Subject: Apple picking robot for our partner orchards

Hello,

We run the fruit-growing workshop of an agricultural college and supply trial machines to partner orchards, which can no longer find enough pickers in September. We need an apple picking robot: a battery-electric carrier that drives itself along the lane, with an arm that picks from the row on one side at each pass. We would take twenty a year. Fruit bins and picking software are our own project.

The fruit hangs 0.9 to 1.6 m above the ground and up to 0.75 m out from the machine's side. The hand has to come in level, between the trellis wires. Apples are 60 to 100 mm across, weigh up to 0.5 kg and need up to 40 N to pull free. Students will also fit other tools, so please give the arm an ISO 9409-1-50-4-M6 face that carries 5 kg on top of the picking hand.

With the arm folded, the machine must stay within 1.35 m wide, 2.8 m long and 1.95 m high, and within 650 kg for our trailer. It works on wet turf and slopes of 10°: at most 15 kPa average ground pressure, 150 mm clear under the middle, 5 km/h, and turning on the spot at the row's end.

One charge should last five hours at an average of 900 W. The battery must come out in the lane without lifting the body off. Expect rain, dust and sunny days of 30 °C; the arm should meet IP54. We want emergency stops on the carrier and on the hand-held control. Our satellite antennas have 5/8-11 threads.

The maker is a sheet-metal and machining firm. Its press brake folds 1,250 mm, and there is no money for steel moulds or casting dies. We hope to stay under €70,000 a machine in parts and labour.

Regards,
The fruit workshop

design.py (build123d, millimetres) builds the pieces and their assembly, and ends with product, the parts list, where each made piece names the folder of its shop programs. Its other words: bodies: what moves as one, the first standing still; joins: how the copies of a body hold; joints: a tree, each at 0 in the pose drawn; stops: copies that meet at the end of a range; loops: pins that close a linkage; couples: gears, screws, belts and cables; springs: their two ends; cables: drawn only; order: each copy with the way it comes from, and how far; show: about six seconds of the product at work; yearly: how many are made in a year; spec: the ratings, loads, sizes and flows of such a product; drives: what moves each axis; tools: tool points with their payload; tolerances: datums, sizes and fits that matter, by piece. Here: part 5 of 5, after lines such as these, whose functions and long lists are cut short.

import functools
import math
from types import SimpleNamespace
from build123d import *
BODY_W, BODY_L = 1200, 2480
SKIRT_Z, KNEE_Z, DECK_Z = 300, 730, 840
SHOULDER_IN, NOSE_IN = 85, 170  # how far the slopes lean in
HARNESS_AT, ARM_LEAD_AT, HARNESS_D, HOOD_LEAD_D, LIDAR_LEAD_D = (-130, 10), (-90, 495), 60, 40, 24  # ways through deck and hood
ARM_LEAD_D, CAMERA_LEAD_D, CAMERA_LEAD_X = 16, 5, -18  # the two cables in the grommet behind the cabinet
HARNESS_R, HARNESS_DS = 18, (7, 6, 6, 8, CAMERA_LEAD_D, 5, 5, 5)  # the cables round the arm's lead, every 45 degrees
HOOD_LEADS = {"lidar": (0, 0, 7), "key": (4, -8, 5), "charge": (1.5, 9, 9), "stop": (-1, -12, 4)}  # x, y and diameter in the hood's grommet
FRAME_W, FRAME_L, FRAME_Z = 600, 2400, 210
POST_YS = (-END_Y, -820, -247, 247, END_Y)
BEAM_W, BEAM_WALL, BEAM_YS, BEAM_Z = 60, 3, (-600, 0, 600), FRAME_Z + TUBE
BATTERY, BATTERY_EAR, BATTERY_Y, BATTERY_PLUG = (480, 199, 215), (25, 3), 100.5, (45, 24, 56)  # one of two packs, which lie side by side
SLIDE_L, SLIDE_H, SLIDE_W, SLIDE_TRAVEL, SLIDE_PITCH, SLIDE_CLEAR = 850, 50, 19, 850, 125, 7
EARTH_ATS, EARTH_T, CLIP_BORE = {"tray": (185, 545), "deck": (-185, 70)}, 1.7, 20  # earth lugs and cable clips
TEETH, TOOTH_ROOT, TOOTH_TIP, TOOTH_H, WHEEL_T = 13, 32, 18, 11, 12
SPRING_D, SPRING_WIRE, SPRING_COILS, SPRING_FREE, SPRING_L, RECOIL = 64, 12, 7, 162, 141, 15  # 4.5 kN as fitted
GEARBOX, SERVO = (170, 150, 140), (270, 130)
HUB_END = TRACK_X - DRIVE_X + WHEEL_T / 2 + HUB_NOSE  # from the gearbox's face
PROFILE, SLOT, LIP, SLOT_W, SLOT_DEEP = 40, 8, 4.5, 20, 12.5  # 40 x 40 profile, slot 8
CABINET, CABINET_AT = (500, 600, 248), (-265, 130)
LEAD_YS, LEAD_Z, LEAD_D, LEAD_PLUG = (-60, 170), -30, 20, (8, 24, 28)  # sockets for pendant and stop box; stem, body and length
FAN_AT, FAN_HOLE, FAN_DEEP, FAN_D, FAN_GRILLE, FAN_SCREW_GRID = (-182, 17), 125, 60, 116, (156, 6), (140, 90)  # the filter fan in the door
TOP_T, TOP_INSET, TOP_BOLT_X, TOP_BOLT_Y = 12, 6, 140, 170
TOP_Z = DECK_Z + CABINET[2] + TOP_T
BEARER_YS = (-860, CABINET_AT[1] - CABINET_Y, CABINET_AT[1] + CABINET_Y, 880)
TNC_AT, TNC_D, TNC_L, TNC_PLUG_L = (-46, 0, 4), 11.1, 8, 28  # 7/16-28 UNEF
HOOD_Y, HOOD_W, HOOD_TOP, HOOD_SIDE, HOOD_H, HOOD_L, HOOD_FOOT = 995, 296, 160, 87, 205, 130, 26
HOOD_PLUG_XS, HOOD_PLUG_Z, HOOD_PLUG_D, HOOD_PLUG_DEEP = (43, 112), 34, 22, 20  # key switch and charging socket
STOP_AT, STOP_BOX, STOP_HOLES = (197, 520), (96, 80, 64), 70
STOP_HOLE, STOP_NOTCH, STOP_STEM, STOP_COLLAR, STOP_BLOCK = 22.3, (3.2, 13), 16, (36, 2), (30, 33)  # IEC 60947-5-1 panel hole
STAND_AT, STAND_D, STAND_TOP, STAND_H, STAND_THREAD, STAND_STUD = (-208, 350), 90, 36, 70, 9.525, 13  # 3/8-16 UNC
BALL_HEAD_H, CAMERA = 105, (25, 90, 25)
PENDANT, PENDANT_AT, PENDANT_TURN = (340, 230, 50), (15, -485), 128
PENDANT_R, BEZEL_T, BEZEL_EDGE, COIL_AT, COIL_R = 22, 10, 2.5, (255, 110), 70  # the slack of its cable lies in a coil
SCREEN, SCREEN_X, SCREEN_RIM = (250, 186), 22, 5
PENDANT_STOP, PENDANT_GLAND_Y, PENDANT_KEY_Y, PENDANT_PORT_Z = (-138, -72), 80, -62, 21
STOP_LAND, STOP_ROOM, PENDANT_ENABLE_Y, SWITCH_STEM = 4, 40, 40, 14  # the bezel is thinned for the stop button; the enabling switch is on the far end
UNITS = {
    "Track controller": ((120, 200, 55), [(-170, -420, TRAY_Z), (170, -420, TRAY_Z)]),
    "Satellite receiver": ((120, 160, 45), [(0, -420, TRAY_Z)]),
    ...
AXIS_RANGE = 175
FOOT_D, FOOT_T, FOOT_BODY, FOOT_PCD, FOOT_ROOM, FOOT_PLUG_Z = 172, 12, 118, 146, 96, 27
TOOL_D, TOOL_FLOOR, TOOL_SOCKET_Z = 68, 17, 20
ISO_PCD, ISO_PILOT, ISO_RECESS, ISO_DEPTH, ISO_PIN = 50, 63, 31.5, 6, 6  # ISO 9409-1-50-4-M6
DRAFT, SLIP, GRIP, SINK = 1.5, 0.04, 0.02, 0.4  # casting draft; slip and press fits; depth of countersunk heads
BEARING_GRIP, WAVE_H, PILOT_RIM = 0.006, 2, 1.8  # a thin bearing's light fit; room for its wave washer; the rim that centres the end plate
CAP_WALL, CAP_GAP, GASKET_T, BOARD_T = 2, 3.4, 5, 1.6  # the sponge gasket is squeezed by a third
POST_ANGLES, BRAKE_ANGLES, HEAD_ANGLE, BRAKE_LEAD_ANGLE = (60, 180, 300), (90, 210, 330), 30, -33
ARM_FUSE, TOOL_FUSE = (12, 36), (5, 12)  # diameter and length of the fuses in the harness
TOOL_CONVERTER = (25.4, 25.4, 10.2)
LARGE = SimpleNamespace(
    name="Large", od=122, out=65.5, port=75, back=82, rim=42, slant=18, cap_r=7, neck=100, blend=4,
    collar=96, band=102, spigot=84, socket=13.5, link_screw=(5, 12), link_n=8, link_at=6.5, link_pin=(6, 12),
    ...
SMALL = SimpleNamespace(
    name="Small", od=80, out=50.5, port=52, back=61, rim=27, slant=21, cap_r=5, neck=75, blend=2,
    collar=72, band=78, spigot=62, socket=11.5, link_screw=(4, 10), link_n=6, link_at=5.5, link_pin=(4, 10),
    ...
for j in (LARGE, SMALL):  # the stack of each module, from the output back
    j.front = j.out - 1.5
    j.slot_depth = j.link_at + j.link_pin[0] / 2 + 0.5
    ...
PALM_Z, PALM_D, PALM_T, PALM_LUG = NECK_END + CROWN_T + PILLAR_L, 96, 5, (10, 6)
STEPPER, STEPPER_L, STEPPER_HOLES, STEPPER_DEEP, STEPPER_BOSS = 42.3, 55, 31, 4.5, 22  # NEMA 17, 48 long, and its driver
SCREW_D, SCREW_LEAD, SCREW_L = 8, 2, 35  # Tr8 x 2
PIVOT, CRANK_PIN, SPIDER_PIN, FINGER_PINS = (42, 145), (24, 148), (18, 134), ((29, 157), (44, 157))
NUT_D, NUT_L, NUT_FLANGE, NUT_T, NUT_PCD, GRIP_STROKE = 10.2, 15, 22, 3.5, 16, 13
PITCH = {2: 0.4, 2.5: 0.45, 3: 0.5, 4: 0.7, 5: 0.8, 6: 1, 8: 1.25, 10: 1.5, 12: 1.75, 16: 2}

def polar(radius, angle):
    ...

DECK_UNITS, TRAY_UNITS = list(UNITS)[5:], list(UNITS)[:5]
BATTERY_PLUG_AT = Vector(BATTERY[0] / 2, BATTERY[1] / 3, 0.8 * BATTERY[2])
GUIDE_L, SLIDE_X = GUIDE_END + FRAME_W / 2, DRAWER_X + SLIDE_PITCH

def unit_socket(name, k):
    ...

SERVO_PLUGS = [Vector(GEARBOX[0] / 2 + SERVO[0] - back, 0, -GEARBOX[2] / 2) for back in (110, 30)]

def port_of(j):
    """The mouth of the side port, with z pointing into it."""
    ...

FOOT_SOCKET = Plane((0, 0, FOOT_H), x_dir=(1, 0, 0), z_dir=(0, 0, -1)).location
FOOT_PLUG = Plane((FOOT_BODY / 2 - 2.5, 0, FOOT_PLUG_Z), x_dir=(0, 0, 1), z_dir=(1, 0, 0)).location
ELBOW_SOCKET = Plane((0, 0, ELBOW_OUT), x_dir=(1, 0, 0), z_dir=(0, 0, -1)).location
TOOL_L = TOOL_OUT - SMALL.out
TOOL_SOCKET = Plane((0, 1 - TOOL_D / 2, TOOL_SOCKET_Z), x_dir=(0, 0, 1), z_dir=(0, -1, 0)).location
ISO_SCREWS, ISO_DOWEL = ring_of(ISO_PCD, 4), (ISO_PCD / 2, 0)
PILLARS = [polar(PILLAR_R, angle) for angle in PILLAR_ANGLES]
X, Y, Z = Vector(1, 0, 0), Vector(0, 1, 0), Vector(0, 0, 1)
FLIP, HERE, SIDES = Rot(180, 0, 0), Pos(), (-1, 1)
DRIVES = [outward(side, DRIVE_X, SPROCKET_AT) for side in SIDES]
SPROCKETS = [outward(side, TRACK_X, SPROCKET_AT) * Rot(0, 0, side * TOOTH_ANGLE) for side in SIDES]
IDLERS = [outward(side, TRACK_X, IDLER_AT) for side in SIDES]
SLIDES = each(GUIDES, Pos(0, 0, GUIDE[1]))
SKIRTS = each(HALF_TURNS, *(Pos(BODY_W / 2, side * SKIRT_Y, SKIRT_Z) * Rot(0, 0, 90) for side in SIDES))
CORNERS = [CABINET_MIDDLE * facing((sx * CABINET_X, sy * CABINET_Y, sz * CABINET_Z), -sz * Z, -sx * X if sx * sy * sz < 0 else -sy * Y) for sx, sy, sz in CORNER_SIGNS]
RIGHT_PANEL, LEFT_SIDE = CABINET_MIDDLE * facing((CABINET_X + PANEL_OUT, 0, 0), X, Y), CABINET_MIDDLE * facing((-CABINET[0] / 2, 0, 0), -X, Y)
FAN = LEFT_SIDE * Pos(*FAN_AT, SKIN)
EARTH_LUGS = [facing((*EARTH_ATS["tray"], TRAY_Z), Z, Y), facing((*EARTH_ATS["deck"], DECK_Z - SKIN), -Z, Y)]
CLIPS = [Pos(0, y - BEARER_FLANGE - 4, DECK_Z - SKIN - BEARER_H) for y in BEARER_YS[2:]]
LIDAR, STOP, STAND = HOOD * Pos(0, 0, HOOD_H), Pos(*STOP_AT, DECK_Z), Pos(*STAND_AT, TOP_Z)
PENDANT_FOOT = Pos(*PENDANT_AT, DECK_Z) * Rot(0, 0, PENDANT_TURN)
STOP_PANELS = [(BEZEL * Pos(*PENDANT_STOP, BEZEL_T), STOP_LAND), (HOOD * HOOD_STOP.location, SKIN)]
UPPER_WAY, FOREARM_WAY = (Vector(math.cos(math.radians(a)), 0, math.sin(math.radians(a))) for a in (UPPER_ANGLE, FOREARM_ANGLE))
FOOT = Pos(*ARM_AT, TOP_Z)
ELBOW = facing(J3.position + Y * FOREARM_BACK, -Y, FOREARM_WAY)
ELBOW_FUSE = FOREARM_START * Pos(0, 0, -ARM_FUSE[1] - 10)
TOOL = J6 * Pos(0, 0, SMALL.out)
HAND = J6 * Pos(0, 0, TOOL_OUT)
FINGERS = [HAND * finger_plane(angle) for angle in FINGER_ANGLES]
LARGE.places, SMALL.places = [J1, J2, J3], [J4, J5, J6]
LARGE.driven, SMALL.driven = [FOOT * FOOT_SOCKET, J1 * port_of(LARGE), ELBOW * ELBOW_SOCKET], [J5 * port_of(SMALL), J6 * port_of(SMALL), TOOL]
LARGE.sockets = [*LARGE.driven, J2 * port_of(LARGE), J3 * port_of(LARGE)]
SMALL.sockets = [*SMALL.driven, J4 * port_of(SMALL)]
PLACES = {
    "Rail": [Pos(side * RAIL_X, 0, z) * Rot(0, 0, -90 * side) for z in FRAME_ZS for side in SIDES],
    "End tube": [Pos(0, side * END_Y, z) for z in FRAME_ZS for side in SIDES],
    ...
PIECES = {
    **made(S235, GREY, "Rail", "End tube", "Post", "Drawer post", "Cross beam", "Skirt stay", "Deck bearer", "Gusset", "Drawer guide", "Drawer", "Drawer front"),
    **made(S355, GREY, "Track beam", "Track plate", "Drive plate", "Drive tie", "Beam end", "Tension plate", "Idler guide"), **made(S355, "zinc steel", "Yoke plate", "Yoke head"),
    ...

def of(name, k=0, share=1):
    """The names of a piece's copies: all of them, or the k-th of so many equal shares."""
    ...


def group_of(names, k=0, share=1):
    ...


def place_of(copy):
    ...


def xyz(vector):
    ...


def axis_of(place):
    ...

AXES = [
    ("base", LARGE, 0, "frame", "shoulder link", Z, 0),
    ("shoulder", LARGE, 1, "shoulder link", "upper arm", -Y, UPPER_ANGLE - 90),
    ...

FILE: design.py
STANDING = ["housing", "cap", "cap gasket", "reducer case", "stator", "windings", "end plate", "brake", "read head", "lip seal", "rotor bearing outer", "wave washer", "driver board",
            "reducer screw", "brake screw", "read head screw", "board standoff", "cap standoff", "cap screw", "cap seal ring", "cap seal lip"]
DRIVEN = ["reducer output", "output flange", "centre tube", "output screw", "tube bearing inner", "output encoder ring"]
SPINNING = ["wave generator", "rotor", "rotor shaft", "rotor screw", "brake disc", "motor encoder ring", "rotor bearing inner", "tube bearing outer"]
RATIO = 100


def inside(j, k, names):
    return group_of([f"{j.name} {name}" for name in names], k, 3)


def link_joint(j, k):
    """The screws and the band of the k-th socket of that size; the foot, the first of the large ones, has its own screws."""
    number = k - (j is LARGE)
    return of(f"{j.name} link screw", number, len(PLACES[f"{j.name} band"])), [f"{j.name} band-{number + 1}"]


def fastened(j, *sockets):
    return [copy for k in sockets for part in (*link_joint(j, k), [f"{j.name} link pin-{k + 1}", f"{j.name} spigot seal-{k + 1}"]) for copy in part]


bodies = {
    "frame": ["Rail-1"],
    "shoulder link": fastened(LARGE, 1),
    "upper arm": [*fastened(LARGE, 3, 4), *group_of(["Upper arm tube", "Tube ring", "Upper arm tie"])],
    "forearm": [*fastened(LARGE, 2), *fastened(SMALL, 3), *group_of(["Elbow", "Forearm tube", "Wrist adapter", "Forearm screw", "Forearm tie", "Wrist fuse"])],
    "wrist 1 link": fastened(SMALL, 0),
    "wrist 2 link": fastened(SMALL, 1),
    "hand": [*fastened(SMALL, 2), "Dowel-3", *group_of(["Tool flange", "Tool socket", "Tool converter", "Tool fuse", "Gripper mount", "Mount screw", "Crown plate", "Pillar", "Gripper screw", "Palm", "Gripper motor stack", "Gripper motor bells", "Gripper motor screw"])],
    "lead screw": ["Lead screw-1"],
    "spider": [*group_of(["Lead nut", "Lead nut screw", "Spider"]), *of("Finger pin")[4::5]],
}
joints, couples, drives, loops, joins, springs, stops, housed = [], [], [], [], [], [], [], {}

# The drives are rated as their reducers are. Stretched out level with 5 kg the shoulder holds up to 136 N m, inside its reducer's limit of 140 for the average;
# moving from pose to pose it asks 76 (root mean square). The controller slows the ramps to keep each joint under its peak.
# The pins let a module go in one way only; its zero is set once, in a jig against its pin, and kept on its board.
for name, j, k, parent, child, axis, angle in AXES:
    reversed_module = name in ("base", "shoulder")  # these two stand on their outputs
    housed[name] = (child, parent) if reversed_module else (parent, child)
    at, one = xyz(j.places[k].position), lambda piece: f"{j.name} {piece}-{k + 1}"
    bodies[housed[name][0]] += inside(j, k, STANDING)
    bodies[housed[name][1]] += inside(j, k, DRIVEN)
    bodies[f"{name} rotor"] = inside(j, k, SPINNING)
    joints += [{"name": name, "type": "hinge", "on": parent, "moves": child, "at": at, "axis": xyz(axis), "range": [-AXIS_RANGE - angle, AXIS_RANGE - angle]},
               {"name": f"{name} rotor", "type": "hinge", "on": housed[name][0], "moves": f"{name} rotor", "at": at, "axis": xyz(axis)}]
    couples.append({"follows": f"{name} rotor", "drive": name, "ratio": RATIO if reversed_module else -RATIO, "between": [one("wave generator"), one("reducer output")], "unit": True})
    rated, peak, speed = (87, 200, 150) if j is LARGE else (10, 35, 180)
    drives.append({"joint": name, "by": [one("stator"), one("rotor")], "rated": rated, "peak": peak, "speed": speed, "brake": True})
    joins += [[one(a), one(b), kind] for a, b, kind in (
        ("stator", "housing", "glue"), ("rotor", "rotor shaft", "glue"), ("motor encoder ring", "rotor shaft", "glue"), ("output encoder ring", "centre tube", "glue"),
        ("cap gasket", "cap", "glue"), ("centre tube", "output flange", "glue"), ("lip seal", "housing", "press"), ("rotor bearing inner", "rotor shaft", "press"),
        ("tube bearing outer", "rotor shaft", "press"), ("tube bearing inner", "centre tube", "glue"))]

for k, side in enumerate(("left", "right")):
    yoke, one = f"{side} yoke", lambda name: f"{name}-{k + 1}"
    bodies[f"{side} sprocket"] = group_of(["Track gearbox shaft", "Sprocket key", "Sprocket", "Sprocket hub", "Hub washer", "Shaft end screw, thread lock", "Hub bolt"], k, 2)
    bodies[yoke] = group_of(["Yoke plate", "Yoke head", "Yoke rib", "Axle", "Wheel bearing inner", "Wheel spacer", "Idler bolt"], k, 2)
    bodies[f"{side} idler"] = group_of(["Idler", "Idler hub", "Wheel bearing outer", "Wheel seal", "Idler wheel bolt, thread lock"], k, 2)
    wheels = {f"{side} sprocket": ("frame", SPROCKETS[k]), f"{side} idler": (yoke, IDLERS[k])}
    for n, roller in enumerate(of("Roller", k, 2)):
        bodies[f"{side} roller {n + 1}"], wheels[f"{side} roller {n + 1}"] = [roller], ("frame", place_of(roller))
    head = xyz(place_of(one("Yoke head")).position)
    joints.append({"name": yoke, "type": "slide", "on": "frame", "moves": yoke, "at": head, "axis": xyz(-Y), "range": [0, RECOIL]})
    joints += [{"name": name, "type": "hinge", "on": on, "moves": name, "at": xyz(place.position), "axis": xyz(-X)} for name, (on, place) in wheels.items()]
    springs.append({"copy": one("Recoil spring"), "from": ["frame", xyz(place_of(one("Recoil spring")).position)], "to": [yoke, head]})
    stops += [{"joint": yoke, "at": at, "between": [one("Yoke head"), one(other)]} for at, other in ((0, "Tension screw"), (RECOIL, "Spring seat"))]
    couples.append({"follows": f"{side} idler", "drive": f"{side} sprocket", "between": [of("Idler", k, 2)[0], one("Sprocket")], "belt": one("Rubber track")})
    drives.append({"joint": f"{side} sprocket", "by": [one("Track gearbox"), one("Track gearbox shaft")], "rated": 258, "peak": 520, "speed": 600, "brake": True})

joints += [{"name": "grip", "type": "slide", "on": "hand", "moves": "spider", "at": xyz(HAND.position - Z * SPIDER_PIN[1]), "axis": xyz(-Z), "range": [0, GRIP_STROKE]},
           {"name": "lead screw", "type": "hinge", "on": "hand", "moves": "lead screw", "at": xyz(HAND.position - Z * PALM_Z), "axis": xyz(Z)}]
couples.append({"follows": "lead screw", "drive": "grip", "ratio": 360 / SCREW_LEAD, "between": ["Lead screw-1", "Lead nut-1"], "unit": True})
# 250 N at the nut press each tip pad on an apple with about 19 N; the screw locks itself, and the ramps hold an apple of 100 against 74 N dry, 43 N wet
drives.append({"joint": "grip", "by": ["Gripper motor stack-1", "Lead screw-1"], "rated": 250, "peak": 260, "speed": 20})
for k, plane in enumerate(FINGERS):
    finger, link, pins, cheeks = f"finger {k + 1}", f"finger link {k + 1}", of("Finger pin", k, 3), of("Finger knuckle", k, 3)
    bodies[finger], bodies[link] = [*cheeks, *pins[:4], f"Finger-{k + 1}", f"Finger pad-{k + 1}", f"Tip pad-{k + 1}"], [f"Finger link-{k + 1}"]
    pin_at, axis = lambda spot: xyz((plane * Pos(spot)).position), xyz(axis_of(plane))
    joints += [{"name": finger, "type": "hinge", "on": "hand", "moves": finger, "at": pin_at(PIVOT), "axis": axis},
               {"name": link, "type": "hinge", "on": "spider", "moves": link, "at": pin_at(SPIDER_PIN), "axis": axis}]
    loops.append({"between": [link, finger], "at": pin_at(CRANK_PIN), "axis": axis})
    joins += [*([pin, cheek, "press"] for pin in pins[:4] for cheek in cheeks), [pins[4], "Spider-1", "press"],
              [f"Finger pad-{k + 1}", f"Finger-{k + 1}", "glue"], [f"Tip pad-{k + 1}", f"Finger pad-{k + 1}", "glue"]]


def unscrewed(screws, turns):
    """Makes each of these M6 screws a body that comes out of the frame, and gives the joints' values when they are out."""
    for screw in screws:
        name, place = screw.lower().replace("-", " "), place_of(screw)
        bodies[name] = [screw]
        joints.append({"name": name, "type": "screw", "on": "frame", "moves": name, "at": xyz(place.position), "axis": xyz(axis_of(place)), "pitch": PITCH[6], "range": [0, 360 * turns], "comes_out": True})
        yield name, 360 * turns


# To change the battery, the right skirts come off and the drawer front's two screws come out. The drawer then runs out to its slides' stops, where 620 N hang on a pair rated 1500 N.
OPENED, SKIRT_AWAY = dict(unscrewed(of("Drawer screw"), 17)), SLIDE_TRAVEL + 100
for k in (0, 1):
    name, freed = f"skirt {k + 1}", dict(unscrewed(of("Skirt screw", k, len(SKIRTS)), 11))
    bodies[name] = [f"Skirt-{k + 1}"]
    joints.append({"name": name, "type": "slide", "on": "frame", "moves": name, "at": xyz(SKIRTS[k].position), "axis": xyz(X), "range": [0, SKIRT_AWAY], "comes_out": True, "after": freed})
    OPENED |= {**freed, name: SKIRT_AWAY}
bodies["middle rails"] = of("Slide middle rail")
bodies["drawer"] = [*group_of(["Drawer", "Drawer front", "Slide drawer rail", "Slide screw, thread lock", "Battery", "Battery bolt"]), *of("Clinch nut", 0, 2)]
for name, parent, rail in (("middle rails", "frame", "Slide fixed rail-1"), ("drawer", "middle rails", "Slide drawer rail-1")):
    joints.append({"name": name, "type": "slide", "on": parent, "moves": name, "at": xyz(SLIDES[0].position), "axis": xyz(X), "range": [0, SLIDE_TRAVEL / 2], "after": dict(OPENED)})
    stops += [{"joint": name, "at": at, "between": ["Slide middle rail-1", rail]} for at in (0, SLIDE_TRAVEL / 2)]
    OPENED[name] = SLIDE_TRAVEL / 2

# MIG fillets on the frame, stitch welds ground flush on the shell, capacitor discharge on the studs
POSTS = [of("Post")[:len(POST_YS)], [*of("Post")[len(POST_YS):-1], *of("Drawer post"), of("Post")[-1]]]
WELDS = [
    *((rail, tube) for level in (0, 1) for rail in of("Rail", level, 2) for tube in of("End tube", level, 2)),
    *((post, f"Rail-{2 * level + side + 1}") for side in (0, 1) for level in (0, 1) for post in POSTS[side][1:-1]),
    *((post, tube) for side in (0, 1) for level in (0, 1) for post, tube in zip(POSTS[side][::len(POST_YS) - 1], of("End tube", level, 2))),
    *((beam, other) for k, beam in enumerate(of("Cross beam")) for other in of("Rail", 0, 2) + of("Track beam") + of("Skirt stay", k, len(BEAM_YS))),
    *((bearer, rail) for bearer in of("Deck bearer") for rail in of("Rail", 1, 2)),
    *((gusset, other) for k, bearer in enumerate(of("Deck bearer")) for gusset, rail in zip(of("Gusset", k, len(BEARER_YS)), of("Rail", 1, 2)) for other in (bearer, rail)),
    *((f"Drive plate-{side + 1}", other) for side in (0, 1) for other in (f"Rail-{side + 1}", *POSTS[side][:2])),
    *((beam, other) for k, beam in enumerate(of("Track beam")) for other in group_of(["Track plate", "Tension plate", "Drive tie", "Beam end"], k, 2)), *zip(of("Idler guide"), of("Tension plate")),
    *((head, plate) for k, head in enumerate(of("Yoke head")) for plate in of("Yoke plate", k, 2)),
    *((rib, other) for k, plate in enumerate(of("Yoke plate")) for rib in of("Yoke rib", k, 4) for other in (plate, of("Yoke head")[k // 2])),
    *((guide, POSTS[side][2 + k]) for k, guide in enumerate(of("Drawer guide")) for side in (0, 1)),
    ("Drawer-1", "Drawer front-1"),
    *(("Deck-1", panel) for panel in group_of(["End panel", "Side panel A", "Side panel B", "Deck stud"])),
    *zip(of("Side panel A"), of("Side panel B")), *zip(of("Side panel B"), of("End panel")), *zip(of("Side panel A"), of("End panel")[::-1]),
    *((face, "Lidar hood-1") for face in group_of(["Hood face", "Plain hood face"])),
]
SKIRT_NUTS = {panel: of("Skirt nut", k, 4) for k, panel in enumerate(group_of(["Side panel A", "Side panel B"]))}
CLINCH_NUTS = {"Drawer-1": of("Clinch nut", 0, 2), "Deck bearer-2": of("Clinch nut", 2, 4), "Deck bearer-3": of("Clinch nut", 3, 4), "Cabinet door-1": of("Fan nut")}
SPIGOTS = {"Large": [*of("Large output flange"), "Upper arm tube-1", "Upper arm tube-1"], "Small": [*of("Small output flange"), "Wrist adapter-1"]}
joins += [
    *([a, b, "weld"] for a, b in WELDS),
    *([ring, hub, "press"] for k, hub in enumerate(of("Idler hub")) for ring in group_of(["Wheel bearing outer", "Wheel seal"], k, 2)),
    *([pin, spigot, "press"] for size, spigots in SPIGOTS.items() for pin, spigot in zip(of(f"{size} link pin"), spigots)),
    *([plug, cube, "press"] for k, cube in enumerate(of("Corner cube")) for plug in of("Corner plug", k, len(CORNERS))),
    *([nut, tube, "crimp"] for nut, tube in zip(of("Rivet nut"), [*sorted(2 * of("Cross beam")), *of("Drawer post")])),
    *([nut, panel, "press"] for panel, nuts in (SKIRT_NUTS | CLINCH_NUTS).items() for nut in nuts),
    *([clip, bearer, "glue"] for clip, bearer in zip(of("Cable clip"), of("Deck bearer", 1, 2))),
    *([foot, "Deck-1", "magnet"] for foot in of("Magnet foot")),  # on the 2 mm deck they hold about half of their rating
    *([dowel, other, "press"] for dowel, other in zip(of("Dowel"), ("Top plate-1", "Top plate-1", "Gripper mount-1"))),
    *([ring, "Upper arm tube-1", "glue"] for ring in of("Tube ring")),
    *([f"{size} band-{k + 1}", other, "press"] for size, others in (("Large", ("Large housing-1", "Elbow-1", "Large housing-2", "Large housing-3")),
                                                                   ("Small", ("Small housing-2", "Small housing-3", "Tool flange-1", "Small housing-1"))) for k, other in enumerate(others)),
    ["Upper arm tie-1", "Upper arm tube-1", "tie"], *([tie, "Forearm tube-1", "tie"] for tie in of("Forearm tie")),
    ["Forearm tube-1", "Elbow-1", "glue"], ["Forearm tube-1", "Wrist adapter-1", "glue"],
    ["Touch panel-1", "Pendant bezel-1", "glue"],  # an unbroken bead, which seals the glass
    *([insert, "Pendant bezel-1", "press"] for insert in of("Pendant insert")), ["Pendant shell-1", "Deck-1", "rests"],
    ["Tool converter-1", "Tool flange-1", "glue"], ["Tool fuse-1", "Tool converter-1", "glue"],
]


# ======== Order of assembly

def put(copies, way=None, travel=None, **more):
    return {"put": [copies] if isinstance(copies, str) else list(copies), **({"from": xyz(way), "travel": travel} if way else {}), **more}


def drive_in(copies, travel=50):
    """Each goes in along its own axis; those that come from one side share a step."""
    ways = {}
    for copy in copies:
        ways.setdefault(tuple(round(v, 4) + 0 for v in axis_of(place_of(copy))), []).append(copy)
    return [put(same, axis_of(place_of(same[0])), travel) for same in ways.values()]


def from_the_side(copies):
    """Each comes in where a skirt is off, and up under the deck."""
    return [put(copy, path=[[0, 0, -190], [math.copysign(400, place_of(copy).position.X), 0, 0]]) for copy in copies]


def aside(name, steps, way, travel):
    return [{"group": name, "steps": steps}, put(f"@{name}", way, travel)]


def seal_step(j, socket):
    """The O-ring is greased, so that it stays in its groove."""
    k = min(range(len(j.sockets)), key=lambda n: (j.sockets[n].position - socket.position).length)
    return put(f"{j.name} spigot seal-{k + 1}", -axis_of(socket), 20)


def module_steps(joint):
    _, j, k, *_ = next(row for row in AXES if row[0] == joint)
    front, part = axis_of(j.places[k]), lambda *names: inside(j, k, names)
    return [
        put(part("housing")), put(part("stator", "windings"), -front, 90),
        put(part("reducer case", "reducer output", "wave generator"), front, 90), *drive_in(part("reducer screw")),
        *aside(f"{joint} rotor", [put(part("rotor shaft")), put(part("rotor"), front, 50)], -front, 110), *drive_in(part("rotor screw"), 90),
        put(part("end plate"), -front, 60), *drive_in(part("board standoff")),
        put(part("rotor bearing inner", "rotor bearing outer"), -front, 50), put(part("wave washer"), -front, 50),
        *aside(f"{joint} output", [put(part("output flange")), put(part("centre tube"), -front, 20)], front, 150), *drive_in(part("output screw")),
        put(part("lip seal"), front, 40), *drive_in([f"{j.name} link pin-{k + 1}"], 15), put(part("tube bearing inner", "tube bearing outer"), -front, 50),
        put(part("brake", "brake disc"), -front, 50), *drive_in(part("brake screw")),
        put(part("motor encoder ring", "output encoder ring", "read head"), -front, 40), *drive_in(part("read head screw")),
        put(part("driver board"), -front, 30), *drive_in(part("cap standoff")), seal_step(j, j.places[k] * port_of(j)),
    ]


def cap_steps(joint):
    """A cap goes on when all the leads are plugged into the board under it."""
    _, j, k, *_ = next(row for row in AXES if row[0] == joint)
    front, part = axis_of(j.places[k]), lambda *names: inside(j, k, names)
    return [*aside(f"{joint} cap", [put(part("cap")), put(part("cap gasket"), front, 20)], -front, 80),
            *(put(seal, -front, 15) for seal in zip(part("cap seal ring"), part("cap seal lip"))), *drive_in(part("cap screw"))]


def screw_up(j, k):
    screws, band = link_joint(j, k)
    return [*drive_in(screws, 25), put(band, in_place="opened")]  # the band waits on the link and is then stretched over the screws


def idler_steps(k):
    one, out = lambda *names: group_of(names, k, 2), SIDES[k] * X
    rings = list(zip(one("Wheel bearing inner"), one("Wheel bearing outer")))
    return [put(one("Idler hub")), put(rings[0], out, 30), put(one("Axle"), -out, 130), put(rings[1], -out, 30), *drive_in(one("Wheel seal"), 15), *drive_in(one("Wheel spacer"), 15),
            *drive_in(one("Idler"), 30), *drive_in(one("Idler wheel bolt, thread lock"))]


def yoke_steps(k):
    """The first nut draws the spring to its length, the second locks that one, and the third locks the screw in the tension plate."""
    one = lambda *names: group_of(names, k, 2)
    return [put(one("Yoke head")), *drive_in(one("Yoke plate"), 20), put(one("Yoke rib"), -Y, 150),
            put(one("Tension screw"), Y, 300), put(one("Recoil spring"), -Y, 300), put(one("Spring seat"), -Y, 270), *(put(nut, -Y, 130) for nut in one("Tension nut"))]


def running_gear_steps(k):
    one, out = lambda *names: group_of(names, k, 2), SIDES[k] * X
    return [
        put(one("Track gearbox", "Track motor", "Track gearbox shaft"), path=[xyz(-out * (HUB_END + 1)), [0, 0, 60], [0, -700, 0]]), *drive_in(one("Gearbox bolt")),
        *(put(pair, -Y if place_of(pair[0]).position.Z > BEAM_Z else -Z, 140) for pair in zip(one("Roller"), one("Roller shaft"))), *drive_in(one("Roller bolt, thread lock")),
        put(one("Sprocket key"), place_of(f"Sprocket-{k + 1}").x_axis.direction, 20), put(one("Sprocket hub"), out, 80), put(one("Sprocket"), out, 50),
        *drive_in(one("Hub bolt")), put(one("Hub washer"), out, 20), *drive_in(one("Shaft end screw, thread lock")),
        *aside(f"yoke {k + 1}", yoke_steps(k), Y, 300), *aside(f"idler {k + 1}", idler_steps(k), Y, 200), *drive_in(one("Idler bolt")),
        put(one("Rubber track"), in_place="wound"),  # the endless track is levered on from the side while the idler is drawn back
    ]


def cabinet_ring(level):
    """The four profiles and four cubes of the lower or the upper frame."""
    cubes, screws = of("Corner cube", level, 2), of("Corner screw", level, 2)
    lying = [screw for screw in screws if abs(axis_of(place_of(screw)).Z) < 0.5]
    rails = of(("Sill profile", "Cross profile")[level]) + of("Long profile", level, 2)
    lies_in = lambda nut, rail: (place_of(nut).position - place_of(rail).position).cross(axis_of(place_of(rail))).length < PROFILE / 2
    filled = lambda rail: [put(rail), *(put(nut, axis_of(place_of(rail)), 520) for nut in of("Slot nut") if lies_in(nut, rail))]
    return [*filled(rails[0]), put(cubes[0], -X, 50), *aside(rails[2], filled(rails[2]), Y, 50), put(cubes[1], Y, 50), *aside(rails[1], filled(rails[1]), X, 50),
            put(cubes[2], X, 50), *aside(rails[3], filled(rails[3]), X, 50), put(cubes[3], X, 50), *drive_in(lying)]


def upright_screws(level):
    return [screw for screw in of("Corner screw", level, 2) if abs(axis_of(place_of(screw)).Z) > 0.5]


def finger_steps(k):
    side, pins, cheeks = axis_of(FINGERS[k]), of("Finger pin", k, 3), of("Finger knuckle", k, 3)
    finger = [put(f"Finger-{k + 1}"), put(f"Finger pad-{k + 1}", axis_of(place_of(f"Finger pad-{k + 1}")), 10), *drive_in([f"Tip pad-{k + 1}"], 10),
              put(cheeks[0], side, 15), put(cheeks[1], -side, 15), put(pins[2:4], side, 20)]
    return [*aside(f"finger {k + 1}", finger, -Z, 30), put(pins[:2], side, 16)]


def stop_steps(k):
    return [*drive_in([f"Stop collar-{k + 1}"], 10), *drive_in([f"Panel stop button-{k + 1}"], 25), put(f"Stop contacts-{k + 1}", -axis_of(STOP_PANELS[k][0]), 15)]


CABINET_STEPS = [
    *aside("lower frame", [*cabinet_ring(0), put(of("Upright profile"), Z, 50), *drive_in(upright_screws(0))], Z, 200), *drive_in(of("Cabinet bolt, thread lock")),
    *aside("right panel", [put("Right panel-1"), *drive_in(of("Panel socket") + of("Panel socket nut"), 15)], Z, 200), put(of("Louvred panel"), Z, 200),
    *aside("upper frame", cabinet_ring(1), Z, 50), *drive_in(upright_screws(1)), *drive_in(of("Corner plug"), 15),
]
HOOD_STEPS = [put("Lidar hood-1"), put("Hood face-1", -Y, 20), put("Plain hood face-1", Y, 20), put(["Key switch-1", "Charging socket-1"], -Y, 30),
              put(of("Hood socket nut"), path=[[0, HOOD_PLUG_DEEP, 0], [0, 0, -70]]),
              put(["Lidar base-1", "Lidar window-1", "Lidar lid-1"], Z, 30), *drive_in(of("Lidar screw, thread lock"), 20), *stop_steps(1)]
SHELL_STEPS = [
    put("Deck-1"), put(of("Deck stud"), -Z, 20),
    *(step for panel, nuts in SKIRT_NUTS.items() for step in aside(f"{panel} with nuts", [put(panel), *drive_in(nuts, 10)], -axis_of(place_of(nuts[0])), 100)),
    *(put(panel, side * Y, 100) for panel, side in zip(of("End panel"), SIDES)), put(group_of(["Deck grommet", "Arm lead grommet", "Lidar grommet", "Unit spacer"]), Z, 20),
    put(group_of(DECK_UNITS), Z, 20), *aside("hood", HOOD_STEPS, Z, 30), put(["Stop box-1", "Stop box lid-1", "Stop button-1"], Z, 30),
    put("Earth lug-2", -Z, 20), *drive_in(of("Deck screw") + of("Spacer screw"), 90), *drive_in(of("Deck screw nut"), 600),
]
DRAWER_STEPS = [put("Drawer-1"), *drive_in(CLINCH_NUTS["Drawer-1"], 10), put("Drawer front-1", X, 20), put(of("Battery"), Z, 120), put(of("Battery bolt"), Z, 20)]
PENDANT_STEPS = [put("Pendant shell-1"), *drive_in(["Pendant gland-1", "Pendant switch-1", "Enabling switch-1", "Pendant vent-1"], 30), put("Pendant seal-1", Z, 10),
                 *aside("bezel", [put("Pendant bezel-1"), *drive_in(of("Pendant insert"), 15), put("Touch panel-1", Z, 50), *stop_steps(0)], Z, 50), *drive_in(of("Pendant screw"))]
DOOR_STEPS = [put("Cabinet door-1"), *drive_in(of("Fan nut"), 10), put("Filter fan-1", -X, 80), *drive_in(of("Fan screw"), 20)]
MOTOR_STEPS = [
    put("Palm-1"), put(["Gripper motor stack-1", "Gripper motor bells-1", "Lead screw-1"], Z, 50), *drive_in(of("Gripper motor screw"), 20),
    *aside("spider", [put("Spider-1"), put("Lead nut-1", -Z, 15), *drive_in(of("Lead nut screw"), 20),  # the motor draws the nut onto its screw
                      *(step for k in range(3) for step in (put(f"Finger link-{k + 1}", -Z, 20), put(of("Finger pin", k, 3)[4], axis_of(FINGERS[k]), 16)))], -Z, 30),
    *(step for k in range(3) for step in finger_steps(k)),
]

# Thread lock seals the radial screws of the arm, and retaining compound its pins. The drawer is screwed to its slides, and takes the battery, while they are drawn out.
# Every screw without a lock nut gets thread lock, but for those of pendant, skirts and drawer front, which come out for service; the order leaves out wiring, welding and coating
order = [
    put("Rail-1"), put(of("End tube", 0, 2), -X, 50), put("Rail-2", X, 50), put(of("Cross beam"), Z, 50), put(of("Post") + of("Drawer post"), Z, 50),
    put(of("Drive plate"), Z, 500), put(of("Rail", 1, 2), Z, 50), put(of("End tube", 1, 2), Z, 50), put(of("Deck bearer"), Z, 50), put(of("Gusset"), Y, 100),
    *drive_in(of("Skirt stay"), 20), put(of("Drawer guide"), X, GUIDE_L), put(of("Track beam"), -Z, 40), put(of("Beam end"), -Y, 20), put(of("Track plate"), -Z, 250),
    put(of("Drive tie"), Z, 50), put(of("Tension plate"), Y, 20), put(of("Idler guide"), Y, 20),
    *drive_in(of("Rivet nut") + of("Clinch nut", 1, 2), 20), put(of("Cable clip"), -Z, 20),
    *running_gear_steps(0), *running_gear_steps(1),
    put("Tray-1", path=[[0, 0, 3], [0, 1900, 0]]), *drive_in(of("Tray screw, thread lock"), 30),
    put(group_of(TRAY_UNITS[:2]), path=[[0, 0, 200], [0, -1000, 0]]), put(group_of(TRAY_UNITS[2:]), path=[[0, 0, 20], [0, 1000, 0]]),
    put("Earth lug-1", Z, 20), *drive_in(of("Unit screw, thread lock"), 20),
    *(put(group_of(["Slide fixed rail", "Slide middle rail", "Slide drawer rail"], k, 2), X, SLIDE_L) for k in (0, 1)), *drive_in(of("Guide screw, thread lock"), 20),
    *aside("shell", SHELL_STEPS, Z, 600), *from_the_side(of("Deck nut")), *CABINET_STEPS,
    *aside("top", [put("Top plate-1"), put(of("Dowel")[:2], Z, 20), put("Camera stand-1", Z, 20), *drive_in(["Stand screw-1"])], Z, 50), *drive_in(of("Top plate screw")),
    put("Foot-1", Z, 30), *drive_in(of("Foot washer"), 10), *drive_in(of("Foot bolt")), *drive_in(["Foot socket-1"], 20), seal_step(LARGE, FOOT * FOOT_SOCKET),
    *aside("base", module_steps("base"), Z, 50), *drive_in(of("Foot screw"), 30),
    *aside("shoulder", module_steps("shoulder"), -Y, 50), *screw_up(LARGE, 1),
    *aside("upper tube", [put("Upper arm tube-1"), *(put(ring, side * UPPER_WAY, 30) for ring, side in zip(of("Tube ring"), (1, -1))), *drive_in(of("Large link pin")[3:], 15)], UPPER_WAY, 30), *screw_up(LARGE, 3),
    *aside("elbow", module_steps("elbow"), UPPER_WAY, 50), *screw_up(LARGE, 4),
    *aside("forearm", [put("Elbow-1"), seal_step(LARGE, ELBOW * ELBOW_SOCKET), put("Wrist fuse-1", FOREARM_WAY, 80), put("Forearm tube-1", FOREARM_WAY, 40), put("Wrist adapter-1", FOREARM_WAY, 40),
                       *drive_in(of("Forearm screw") + ["Small link pin-4"], 20)], Y, 30), *screw_up(LARGE, 2),
    *aside("wrist 1", module_steps("wrist 1"), FOREARM_WAY, 30), *screw_up(SMALL, 3),
    *aside("wrist 2", module_steps("wrist 2"), -Y, 30), *screw_up(SMALL, 0),
    *aside("wrist 3", module_steps("wrist 3"), -X, 30), *screw_up(SMALL, 1),
    *aside("flange", [put("Tool flange-1"), *drive_in(["Tool socket-1"], 25), put("Tool converter-1", Z, 30), put("Tool fuse-1", Z, 30), seal_step(SMALL, TOOL)], -Z, 30), *screw_up(SMALL, 2),
    *(step for joint, *_ in AXES for step in cap_steps(joint)),
    *aside("mount", [put("Gripper mount-1"), put("Dowel-3", Z, 20)], -Z, 20), put(of("Mount screw"), path=[[0, 0, -70], [-300, 0, 0]]), put("Crown plate-1", -Z, 20), *drive_in(of("Gripper screw", 0, 2), 20), *drive_in(of("Pillar"), 20),
    {"group": "gripper", "steps": MOTOR_STEPS}, put("@gripper", path=[[0, 0, -2], [-300, 0, 0]]),
    *(put(screw, path=[[0, 0, -15], [x, -y, 0], [0, 300 if y < -1 else -300, 0]]) for screw, (x, y) in zip(of("Gripper screw", 1, 2), PILLARS)),
    put(group_of(["Upper arm tie", "Forearm tie"]), in_place="tied"),
    put(["Ball head-1", "Ball head ring-1"], Z, 30), put("Depth camera-1", Z, 20),
    put(of("Magnet foot"), Z, 20), put(of("Antenna mast"), Z, 20), put(of("Antenna"), Z, 30), put(of("Antenna plug"), -Z, 15),
    *aside("pendant", PENDANT_STEPS, Z, 60),
    *aside("drawer", DRAWER_STEPS, X, 900),
    *(put(of("Slide screw, thread lock", k, 2), path=[[0, -15 * side, 0], [0, 0, 188], [900, 0, 0]]) for k, side in enumerate(SIDES)), *drive_in(of("Drawer screw"), 25),
    put(of("Skirt", 0, 2), X, 50), put(of("Skirt", 1, 2), -X, 50), *aside("door", DOOR_STEPS, -X, 80), *drive_in(of("Skirt screw") + of("Door screw, thread lock"), 20),
]


# ======== Cables

def cable(d, *corners_, finish="black rubber"):
    """A cable along straight runs with round bends. Each corner is a point on the frame, or (body, point)."""
    stops = [c if isinstance(c[0], str) else ("frame", c) for c in (tuple(c) for c in corners_)]
    line = [Vector(point) for _, point in stops]
    ways = [(b - a).normalized() for a, b in zip(line, line[1:])]
    through = [(stops[0][0], line[0], ways[0])]
    for (body, _), point, a, b in zip(stops[1:], line[1:], ways, ways[1:]):
        back = 3.15 * d * math.tan(math.radians(a.get_angle(b)) / 2)
        if back < 0.01:
            through.append((body, point, a))
            continue
        centre = point + (b - a).normalized() * math.hypot(back, 3.15 * d)
        through += [(body, point - a * back, a), (body, centre + (point - centre).normalized() * 3.15 * d, (a + b).normalized()), (body, point + b * back, b)]
    through.append((stops[-1][0], line[-1], ways[-1]))
    through = [p for p, before in zip(through, [None, *through]) if not before or (p[1] - before[1]).length > 0.3]
    return {"d": d, "finish": finish, "through": [[body, xyz(point), xyz(way)] for body, point, way in through]}


def spot(body, place, *point):
    return body, (place * Pos(*point)).position


def module_runs(joint):
    """The bus from the board out through the centre tube and out through the side port, and the module's own leads."""
    _, j, k, *_ = next(row for row in AXES if row[0] == joint)
    fixed, turning = (functools.partial(spot, body, j.places[k]) for body in housed[joint])
    face, winding, head = j.board_z - BOARD_T, j.stack_end - j.winding / 2, (j.ring[0] + j.brake[0]) / 4 + 3
    socket_of = lambda name, over: fixed(*j.sockets_at[name], face - over)
    up_to = lambda name, radius, angle, z, over: [fixed(*polar(radius, angle), z), fixed(*polar(radius, angle), face - over), socket_of(name, over)]
    tube = [socket_of("tube", j.bus / 2 + 1), fixed(0, 0, face - j.bus / 2 - 1), turning(0, 0, j.out)]
    port = up_to("port", j.bus_r, 0, 0, j.bus_over)[::-1]
    leads = [cable(j.lead, fixed(*polar(j.stator / 2 - 4, j.lead_angle), winding), *up_to("motor", j.bus_r, j.lead_angle, winding, j.bus_over)),
             cable(2, fixed(*polar(j.brake[0] / 2, BRAKE_LEAD_ANGLE), j.brake_z + 3), *up_to("brake", j.brake[0] / 2 + 6.5, BRAKE_LEAD_ANGLE, j.brake_z + 3, j.bus_over + 2), finish="red plastic"),
             cable(2, fixed(*polar(head, HEAD_ANGLE), j.brake_z - 2), *up_to("encoders", j.bus_r + 1, HEAD_ANGLE, j.brake_z - 2, 3), finish="grey plastic")]
    return tube, port, leads


TUBE_RUN, PORT_RUN, LEADS = ({row[0]: module_runs(row[0])[k] for row in AXES} for k in range(3))


def plug(name, k, copy=0):
    return (PLACES[name][copy] * Pos(unit_socket(name, k))).position


def at_height(point, z):
    return Vector(point.X, point.Y, z)


def arch(d, a, b, z, **more):
    return cable(d, a, at_height(a, z), at_height(b, z), b, **more)


def through_deck(k, low, z, high, top, round_by=0):
    """From a socket below, up through the k-th place round the harness hole, to a socket in the cabinet; it may swing out round the others."""
    hole = Vector(*HARNESS_AT) + Vector(polar(HARNESS_R, 45 * k))
    swing = [(hole.X + round_by, y, top) for y in (hole.Y, high.Y) if round_by]
    return cable(HARNESS_DS[k], low, at_height(low, z), at_height(hole, z), at_height(hole, top), *swing, at_height(high, top), high)


def from_hood(lead, start, corner, dz, k):
    """From the back of a fitting in the hood, down through the deck and the first clip, to a socket of the switch box."""
    (x, dy, d), z = HOOD_LEADS[lead], CLIP_Z + dz
    return cable(d, start, *corner, (x, HOOD_Y + dy, (*corner, start)[0].Z), (x, HOOD_Y + dy, z), (x, 700, z), at_height(plug("Switch box", k), z), plug("Switch box", k))


def from_hood_face(lead, fitting, dz, k):
    back = (PLACES[fitting][0] * Pos(0, 0, -HOOD_PLUG_DEEP)).position
    return from_hood(lead, back, [Vector(back.X, HOOD_Y + HOOD_LEADS[lead][1], back.Z)], dz, k)

def battery_pole(pack, side):
    """In each pack's plug the plus pole lies above the minus pole."""
    return (PLACES["Battery"][pack] * Pos(BATTERY_PLUG_AT) * Pos(BATTERY_PLUG[0], 0, 12 * side)).position


def battery_link():
    """It joins the two packs in series, and travels with the drawer."""
    start, end = battery_pole(1, -1), battery_pole(0, 1)
    return cable(14, *(("drawer", point) for point in (start, start + X * 52, end + X * 52, end)))


def battery_lead(k, finish):
    """It loops out beside the drawer, and is unplugged before that is pulled."""
    start, end = battery_pole(1 - k, 1 - 2 * k), plug("Switch box", k)
    turn = start + X * (52 + 20 * k)
    return cable(14, start, turn, (turn.X, end.Y, turn.Z), at_height(end, turn.Z), end, finish=finish)


def earth_wire(k, socket_number, z):
    end, beyond = ((EARTH_LUGS[k] * Pos(x, 0, 2.8)).position for x in (18, 55))
    return cable(5, end, beyond, at_height(beyond, z), at_height(plug("Inverter", socket_number), z), plug("Inverter", socket_number), finish="green plastic")


def servo_plug(side, k):
    return (DRIVES[side] * Pos(SERVO_PLUGS[k])).position + Z * (SERVO[1] / 2 + 12)


TNC = [(at * Pos(0, 0, -TNC_PLUG_L)).position for at in PLACES["Antenna plug"]]
LYING, PENDANT_LYING, LEAD_LEVEL = DECK_Z + 3, DECK_Z + 6.5, (RIGHT_PANEL * Pos(0, LEAD_Z)).position.Z
CONTROLLER_SIDE = UNITS["Arm controller"][1][0][0] + UNITS["Arm controller"][0][0] / 2
PENDANT_LEAD_Y, STOP_LEAD_Y = (CABINET_AT[1] + y for y in LEAD_YS)
PLUG_BACK, PLUG_END = (RIGHT_PANEL.position.X + out for out in (-LEAD_PLUG[0], LEAD_PLUG[2]))
CAMERA_PLUG = (STAND * Pos(0, CAMERA[1] / 2, STAND_H + BALL_HEAD_H + CAMERA[2] / 2)).position
GRIPPER_LEAD, DRIVER_Z = TOOL_SOCKET_Z - TOOL_L, PALM_Z - STEPPER_L + 4
FAN_MOTOR = (FAN * Pos(0, 0, -FAN_DEEP)).position
PENDANT_COIL = [Vector(*COIL_AT, PENDANT_LYING + 1.6 * k) + Vector(polar(COIL_R, 45 * k)) for k in range(20)]
CLIP_Z = CLIPS[0].position.Z - 3 - CLIP_BORE / 2
LIDAR_HOLE = Vector(*HARNESS_AT) + Vector(HARNESS_R, 0)
HOOD_STOP_BACK = (PLACES["Stop contacts"][1] * Pos(HOOD_LEADS["stop"][1], 0, -STOP_BLOCK[1])).position
SCREEN_SIDE = SCREEN_X - SCREEN[0] / 2 + SCREEN_RIM + 1


def in_pendant(d, *corners_):
    return cable(d, *((PENDANT_FOOT * Pos(x, y, PENDANT_PORT_Z + 1)).position for x, y in corners_), finish="grey plastic")


# Supply rails
#   48 V from two 24 V packs in series, 130 Ah, each fused inside; main fuse 200 A, then the isolator and a fuse for each outlet of the switch box. The key switch on the hood turns it on; the charging socket feeds it with 30 A.
#     Through two contactors in series: both track controllers (75 A each). Ahead of them: the inverter (45 A), the converter (7 A) and the safety relay.
#   230 V from the inverter, 9 A, through its breaker and RCD: the arm controller. Its earth goes to that controller, and by a wire each to the tray (and so the frame) and the deck.
#   48 V from the arm controller, limited to 20 A, which it shares out among the joints: with CAN from the foot's socket through all six driver boards to the tool flange.
#     When joints brake it rises until the controller's chopper switches in, at 52 to 58 V; the boards bear 60 V and the tool's converter 75 V.
#     Up to the fuse in the elbow each pole has three cores of 0.75 mm2 on three contacts of 8.5 A. Behind that fuse, 10 A: two cores of 0.5 mm2 on two contacts of 6.5 A.
#     Behind the tool's fuse, 2 A: the converter in the tool flange. The CAN pair runs past it, and is terminated in the controller and in the gripper's driver.
#   24 V, 1.7 A, from that converter: the 3 A tool socket and the gripper, which draws 1.2 A at its rated force and speed.
#   24 V, 10 A, and 12 V, 5 A, from the converter: computer; satellite receiver. The computer feeds lidar (12 V), camera (5 V) and the cabinet's fan (24 V, 0.3 A).
# Drives and sensors
#   Each track motor: its track controller, by a power cable and a cable for encoder and brake; commands come from the computer over CAN.
#   Each joint's motor (three phases, two contacts each in the large ones), brake (48 V coil) and read head (both encoders): its own driver board, each by a short plugged lead.
#   The gripper's stepper has its driver on its back; it takes 24 V and CAN from the tool socket.
#   The filter fan runs whenever the computer has power, by a plugged lead. About 75 m3/h leave by the louvres, and keep the cabinet's air within 9 K of the day's in full sun.
#   The stop buttons of pendant and stop box lie in series in the arm controller's two safety channels, which go on through the hood's stop button to the switch box's safety relay.
#   A stop makes the arm controller cut its 48 V, drops both contactors, and opens both safe torque off inputs of each track controller: all drives lose power, and all brakes close.
#   The relay does not reset while a contactor is welded shut. The arm is jogged only while the pendant's enabling switch is held in its middle position.
# In the joints the bus is loose cores with slack to twist, whose contacts go into their plugs after threading; it is drawn as one round cable
# Under the deck the runs are tied to each other and to the frame, and the ties are left out
cables = [
    battery_lead(0, "red plastic"), battery_lead(1, "black rubber"), battery_link(),
    *(arch(5, plug("Switch box", 2 + side), plug("Track controller", 8, side), 666, finish="yellow plastic") for side in (0, 1)),
    *(arch(18, plug("Switch box", 4 + side), plug("Track controller", 7, side), 688, finish="orange plastic") for side in (0, 1)),
    *(arch(d, plug("Track controller", 2 * k, side), servo_plug(side, k), 470 + 30 * k, finish=finish) for side in (0, 1) for k, (d, finish) in enumerate(((16, "orange plastic"), (7, "grey plastic")))),
    arch(13, plug("Switch box", 6), plug("Inverter", 4), 470, finish="orange plastic"), arch(6, plug("Switch box", 7), plug("Converter", 5), 450),
    arch(5, plug("Converter", 0), plug("Satellite receiver", 8), 672),
    from_hood("stop", HOOD_STOP_BACK, [], 7.5, 9), from_hood_face("key", "Key switch", 5, 10), from_hood_face("charge", "Charging socket", -4.5, 11),
    earth_wire(0, 8, 520), earth_wire(1, 1, 685),
    through_deck(3, plug("Inverter", 0), 672, plug("Arm controller", 2), 1030), through_deck(2, plug("Switch box", 8), 704, plug("Arm controller", 3), 1010),
    through_deck(1, plug("Converter", 2), 711, plug("Computer", 0), 968, 45), through_deck(6, plug("Satellite receiver", 5), 712, plug("Computer", 1), 983),
    *(through_deck(5 + 2 * side, plug("Track controller", 5, side), 704, plug("Computer", 2 + side), 995) for side in (0, 1)),
    cable(7, (LIDAR * Pos(0, 0, -12)).position, (0, HOOD_Y, CLIP_Z + 3), (-5, 900, CLIP_Z + 3), (-5, 250, CLIP_Z + 3), at_height(LIDAR_HOLE, CLIP_Z + 3), at_height(LIDAR_HOLE, 1005),
          (LIDAR_HOLE.X, plug("Computer", 4).Y, 1005), at_height(plug("Computer", 4), 1005), plug("Computer", 4)),
    arch(6, plug("Computer", 7), plug("Arm controller", 8), 1020),
    cable(4, FAN_MOTOR, at_height(plug("Computer", 8), FAN_MOTOR.Z), plug("Computer", 8)),
    cable(CAMERA_LEAD_D, CAMERA_PLUG, CAMERA_PLUG + Y * 45, at_height(CAMERA_PLUG + Y * 45, TOP_Z - TOP_T),
          *((x + CAMERA_LEAD_X, y, z) for (x, y), zs in ((ARM_LEAD_AT, (980, 728)), (HARNESS_AT, (728, 1025))) for z in zs),
          at_height(plug("Computer", 5), 1025), plug("Computer", 5)),
    cable(5, TNC[0], at_height(TNC[0], LYING), (258, NOSE_IN - BODY_L / 2 - 2, LYING + 1), (222, -BODY_L / 2 - 4, KNEE_Z + 4), (165, -BODY_L / 2 - 4, FRAME_Z - 12), (60, -1110, FRAME_Z - 12),
          (60, -1110, 420), at_height(plug("Satellite receiver", 0), 420), plug("Satellite receiver", 0)),
    cable(5, TNC[1], at_height(TNC[1], LYING), *((x, 400 - (x - 372) / 3, LYING + z) for x, z in ((372, 0), (372, 40), (389, 57), (415, 57), (432, 40), (432, 0))), (437, 130, LYING),
          (BODY_W / 2 - SHOULDER_IN + 1, -20, LYING + 1), (BODY_W / 2 + 6, -260, KNEE_Z + 3), (BODY_W / 2 + 6, -260, 640),
          (BODY_W / 2 + 6, -330, 400), (BODY_W / 2 + 6, -330, SKIRT_Z - 14), (555, -330, SKIRT_Z - 14), (555, -330, 540), at_height(plug("Satellite receiver", 2), 540), plug("Satellite receiver", 2)),
    cable(12, *((PLACES["Pendant gland"][0] * Pos(0, 0, z)).position for z in (28, 62)),
          *((x, y, PENDANT_LYING) for x, y in ((70, -850), (-30, -945), (-190, -968), (-360, -890), (-495, -690), (-470, -400), (-335, -262), (-150, -225), (300, -200))), *PENDANT_COIL,
          (70, PENDANT_LEAD_Y, LEAD_LEVEL), (PLUG_END, PENDANT_LEAD_Y, LEAD_LEVEL)),
    in_pendant(6, (8 - PENDANT[0] / 2, PENDANT_GLAND_Y), (SCREEN_SIDE, PENDANT_GLAND_Y - 10)),
    in_pendant(3, (8 - PENDANT[0] / 2, PENDANT_GLAND_Y - 5), (-125, PENDANT_GLAND_Y - 20), (-125, -30), (PENDANT_STOP[0] + 3, PENDANT_STOP[1] + STOP_BLOCK[0] / 2)),
    in_pendant(3, (11 - PENDANT[0] / 2, PENDANT_KEY_Y + 9.5), (-150, -20), (SCREEN_SIDE, -10)),
    in_pendant(3, (PENDANT[0] / 2 - SWITCH_STEM, PENDANT_ENABLE_Y), (146, PENDANT_ENABLE_Y), (146, 91), (-130, 91), (8 - PENDANT[0] / 2, PENDANT_GLAND_Y + 5)),
    cable(15, *((STOP * Pos(0, -STOP_BOX[1] / 2 - y, 20)).position for y in (22, 100)), (25, STOP_LEAD_Y, LEAD_LEVEL), (PLUG_END, STOP_LEAD_Y, LEAD_LEVEL), finish="stainless steel"),
    *(cable(8, (PLUG_BACK, y, LEAD_LEVEL), (CONTROLLER_SIDE, y, LEAD_LEVEL), finish="grey plastic") for y in (PENDANT_LEAD_Y, STOP_LEAD_Y)),
    cable(ARM_LEAD_D, *((FOOT * FOOT_PLUG * Pos(0, 0, z)).position for z in (70, 130)), (-60, 200, TOP_Z + 9), (*ARM_LEAD_AT, TOP_Z + 9), (*ARM_LEAD_AT, 716), (*HARNESS_AT, 716), (*HARNESS_AT, 1050),
          at_height(plug("Arm controller", 0), 1050), plug("Arm controller", 0)),
    cable(LARGE.bus, *TUBE_RUN["base"], spot("frame", FOOT, 0, 0, FOOT_PLUG_Z), spot("frame", FOOT * FOOT_PLUG, 0, 0, -10)),
    cable(LARGE.bus, *PORT_RUN["base"], *TUBE_RUN["shoulder"][::-1]),
    cable(LARGE.bus, *PORT_RUN["shoulder"], *PORT_RUN["elbow"][::-1]),
    cable(LARGE.bus, *TUBE_RUN["elbow"], spot("forearm", ELBOW, 0, 0, 0), spot("forearm", ELBOW_FUSE, 0, 0, 0)),
    cable(SMALL.bus, spot("forearm", ELBOW_FUSE, 0, 0, ARM_FUSE[1]), *PORT_RUN["wrist 1"][::-1]),
    cable(SMALL.bus, *TUBE_RUN["wrist 1"], *PORT_RUN["wrist 2"][::-1]),
    cable(SMALL.bus, *TUBE_RUN["wrist 2"], *PORT_RUN["wrist 3"][::-1]),
    cable(SMALL.bus, *TUBE_RUN["wrist 3"], spot("hand", PLACES["Tool fuse"][0], 0, 0, TOOL_FUSE[1])),
    cable(SMALL.bus, spot("hand", TOOL, 0, -TOOL_CONVERTER[1] / 2, TOOL_SOCKET_Z), spot("hand", TOOL * TOOL_SOCKET, 0, 0, -7)),
    cable(SMALL.bus, *(spot("hand", HAND, 0, -r, z) for r, z in ((TOOL_D / 2 + 11, GRIPPER_LEAD), (60, GRIPPER_LEAD), (60, DRIVER_Z), (STEPPER / 2, DRIVER_Z)))),
    *(lead for leads in LEADS.values() for lead in leads),
]

# The rotor's bearings sit on k5 and in M6; the tool flange has the fits of its standard
tolerances = {
    **{f"{j.name} rotor shaft": {"general": "ISO 2768-mK", "datums": [[j.in_d / 2 - 0.5, 0, j.in_z], [(j.in_d + GRIP) / 2, 0, j.in_z + 2]], "features": [
        {"at": [(j.bearing[0] + BEARING_GRIP) / 2, 0, j.bearing_z + j.bearing[2] / 2], "size": [-0.004, 0.005], "ra": 0.4},
        {"at": [(j.tube_bearing[1] - BEARING_GRIP) / 2, 0, j.shaft_end + j.tube_bearing[2] / 2], "size": [-0.008, 0.002], "ra": 0.8}]} for j in (LARGE, SMALL)},
    "Tool flange": {"general": "ISO 2768-mK", "datums": [[0, ISO_PCD / 2, TOOL_L], [ISO_RECESS / 2, 0, TOOL_L - 3]], "features": [
        {"at": [*ISO_DOWEL, TOOL_L - 4], "size": "H7"}, {"at": [ISO_RECESS / 2, 0, TOOL_L - 3], "size": "H7"}, {"at": [ISO_PILOT / 2, 0, TOOL_L - 3], "size": "h8"}]},
}

STOWED = {name: 0 for name, *_ in AXES}
TURN = 360 / TEETH * 9

product = {
    "name": "Orchard apple picking robot",
    "yearly": 20,
    "pieces": PIECES,
    "bodies": bodies,
    "joins": joins,
    "joints": joints,
    "loops": loops,
    "couples": couples,
    "springs": springs,
    "stops": stops,
    "drives": drives,
    "tools": [{"on": "Tool flange-1", "at": xyz(HAND.position), "payload_kg": 5},
              {"on": "Palm-1", "at": xyz(HAND.position - Z * 210), "payload_kg": 0.5}],  # the gripper's own rating: one large apple
    "cables": cables,
    "tolerances": tolerances,
    "order": order,
    "show": [
        {"move": {"left sprocket": TURN, "right sprocket": TURN}, "seconds": 0.6},
        {"move": {"base": -20, "shoulder": 80, "elbow": -50, "wrist 1": -110, "wrist 2": -20, "grip": GRIP_STROKE}, "seconds": 1.2},
        {"move": {"shoulder": 100, "elbow": -78, "wrist 1": -112}, "seconds": 0.5},
        {"move": {"grip": 6}, "seconds": 0.4},
        {"move": {"wrist 3": 120, "shoulder": 85, "elbow": -50, "wrist 1": -100}, "seconds": 0.9},
        {"move": {"base": 100, "shoulder": 125, "elbow": -55, "wrist 1": -70, "wrist 2": 0}, "seconds": 1.3},
        {"move": {"grip": GRIP_STROKE}, "seconds": 0.4},
        {"move": {**STOWED, "grip": 0}, "seconds": 1.3},
    ],
    "spec": {
        "grams": 586000,
        "size": [BODY_L, BODY_W, None],
        "volts": 48, "watts": 900, "run_hours": 5, "use": "vehicle, outdoor",
        "mates": [["Tool flange-1", f"PCD {ISO_PCD}"]],
    },
}
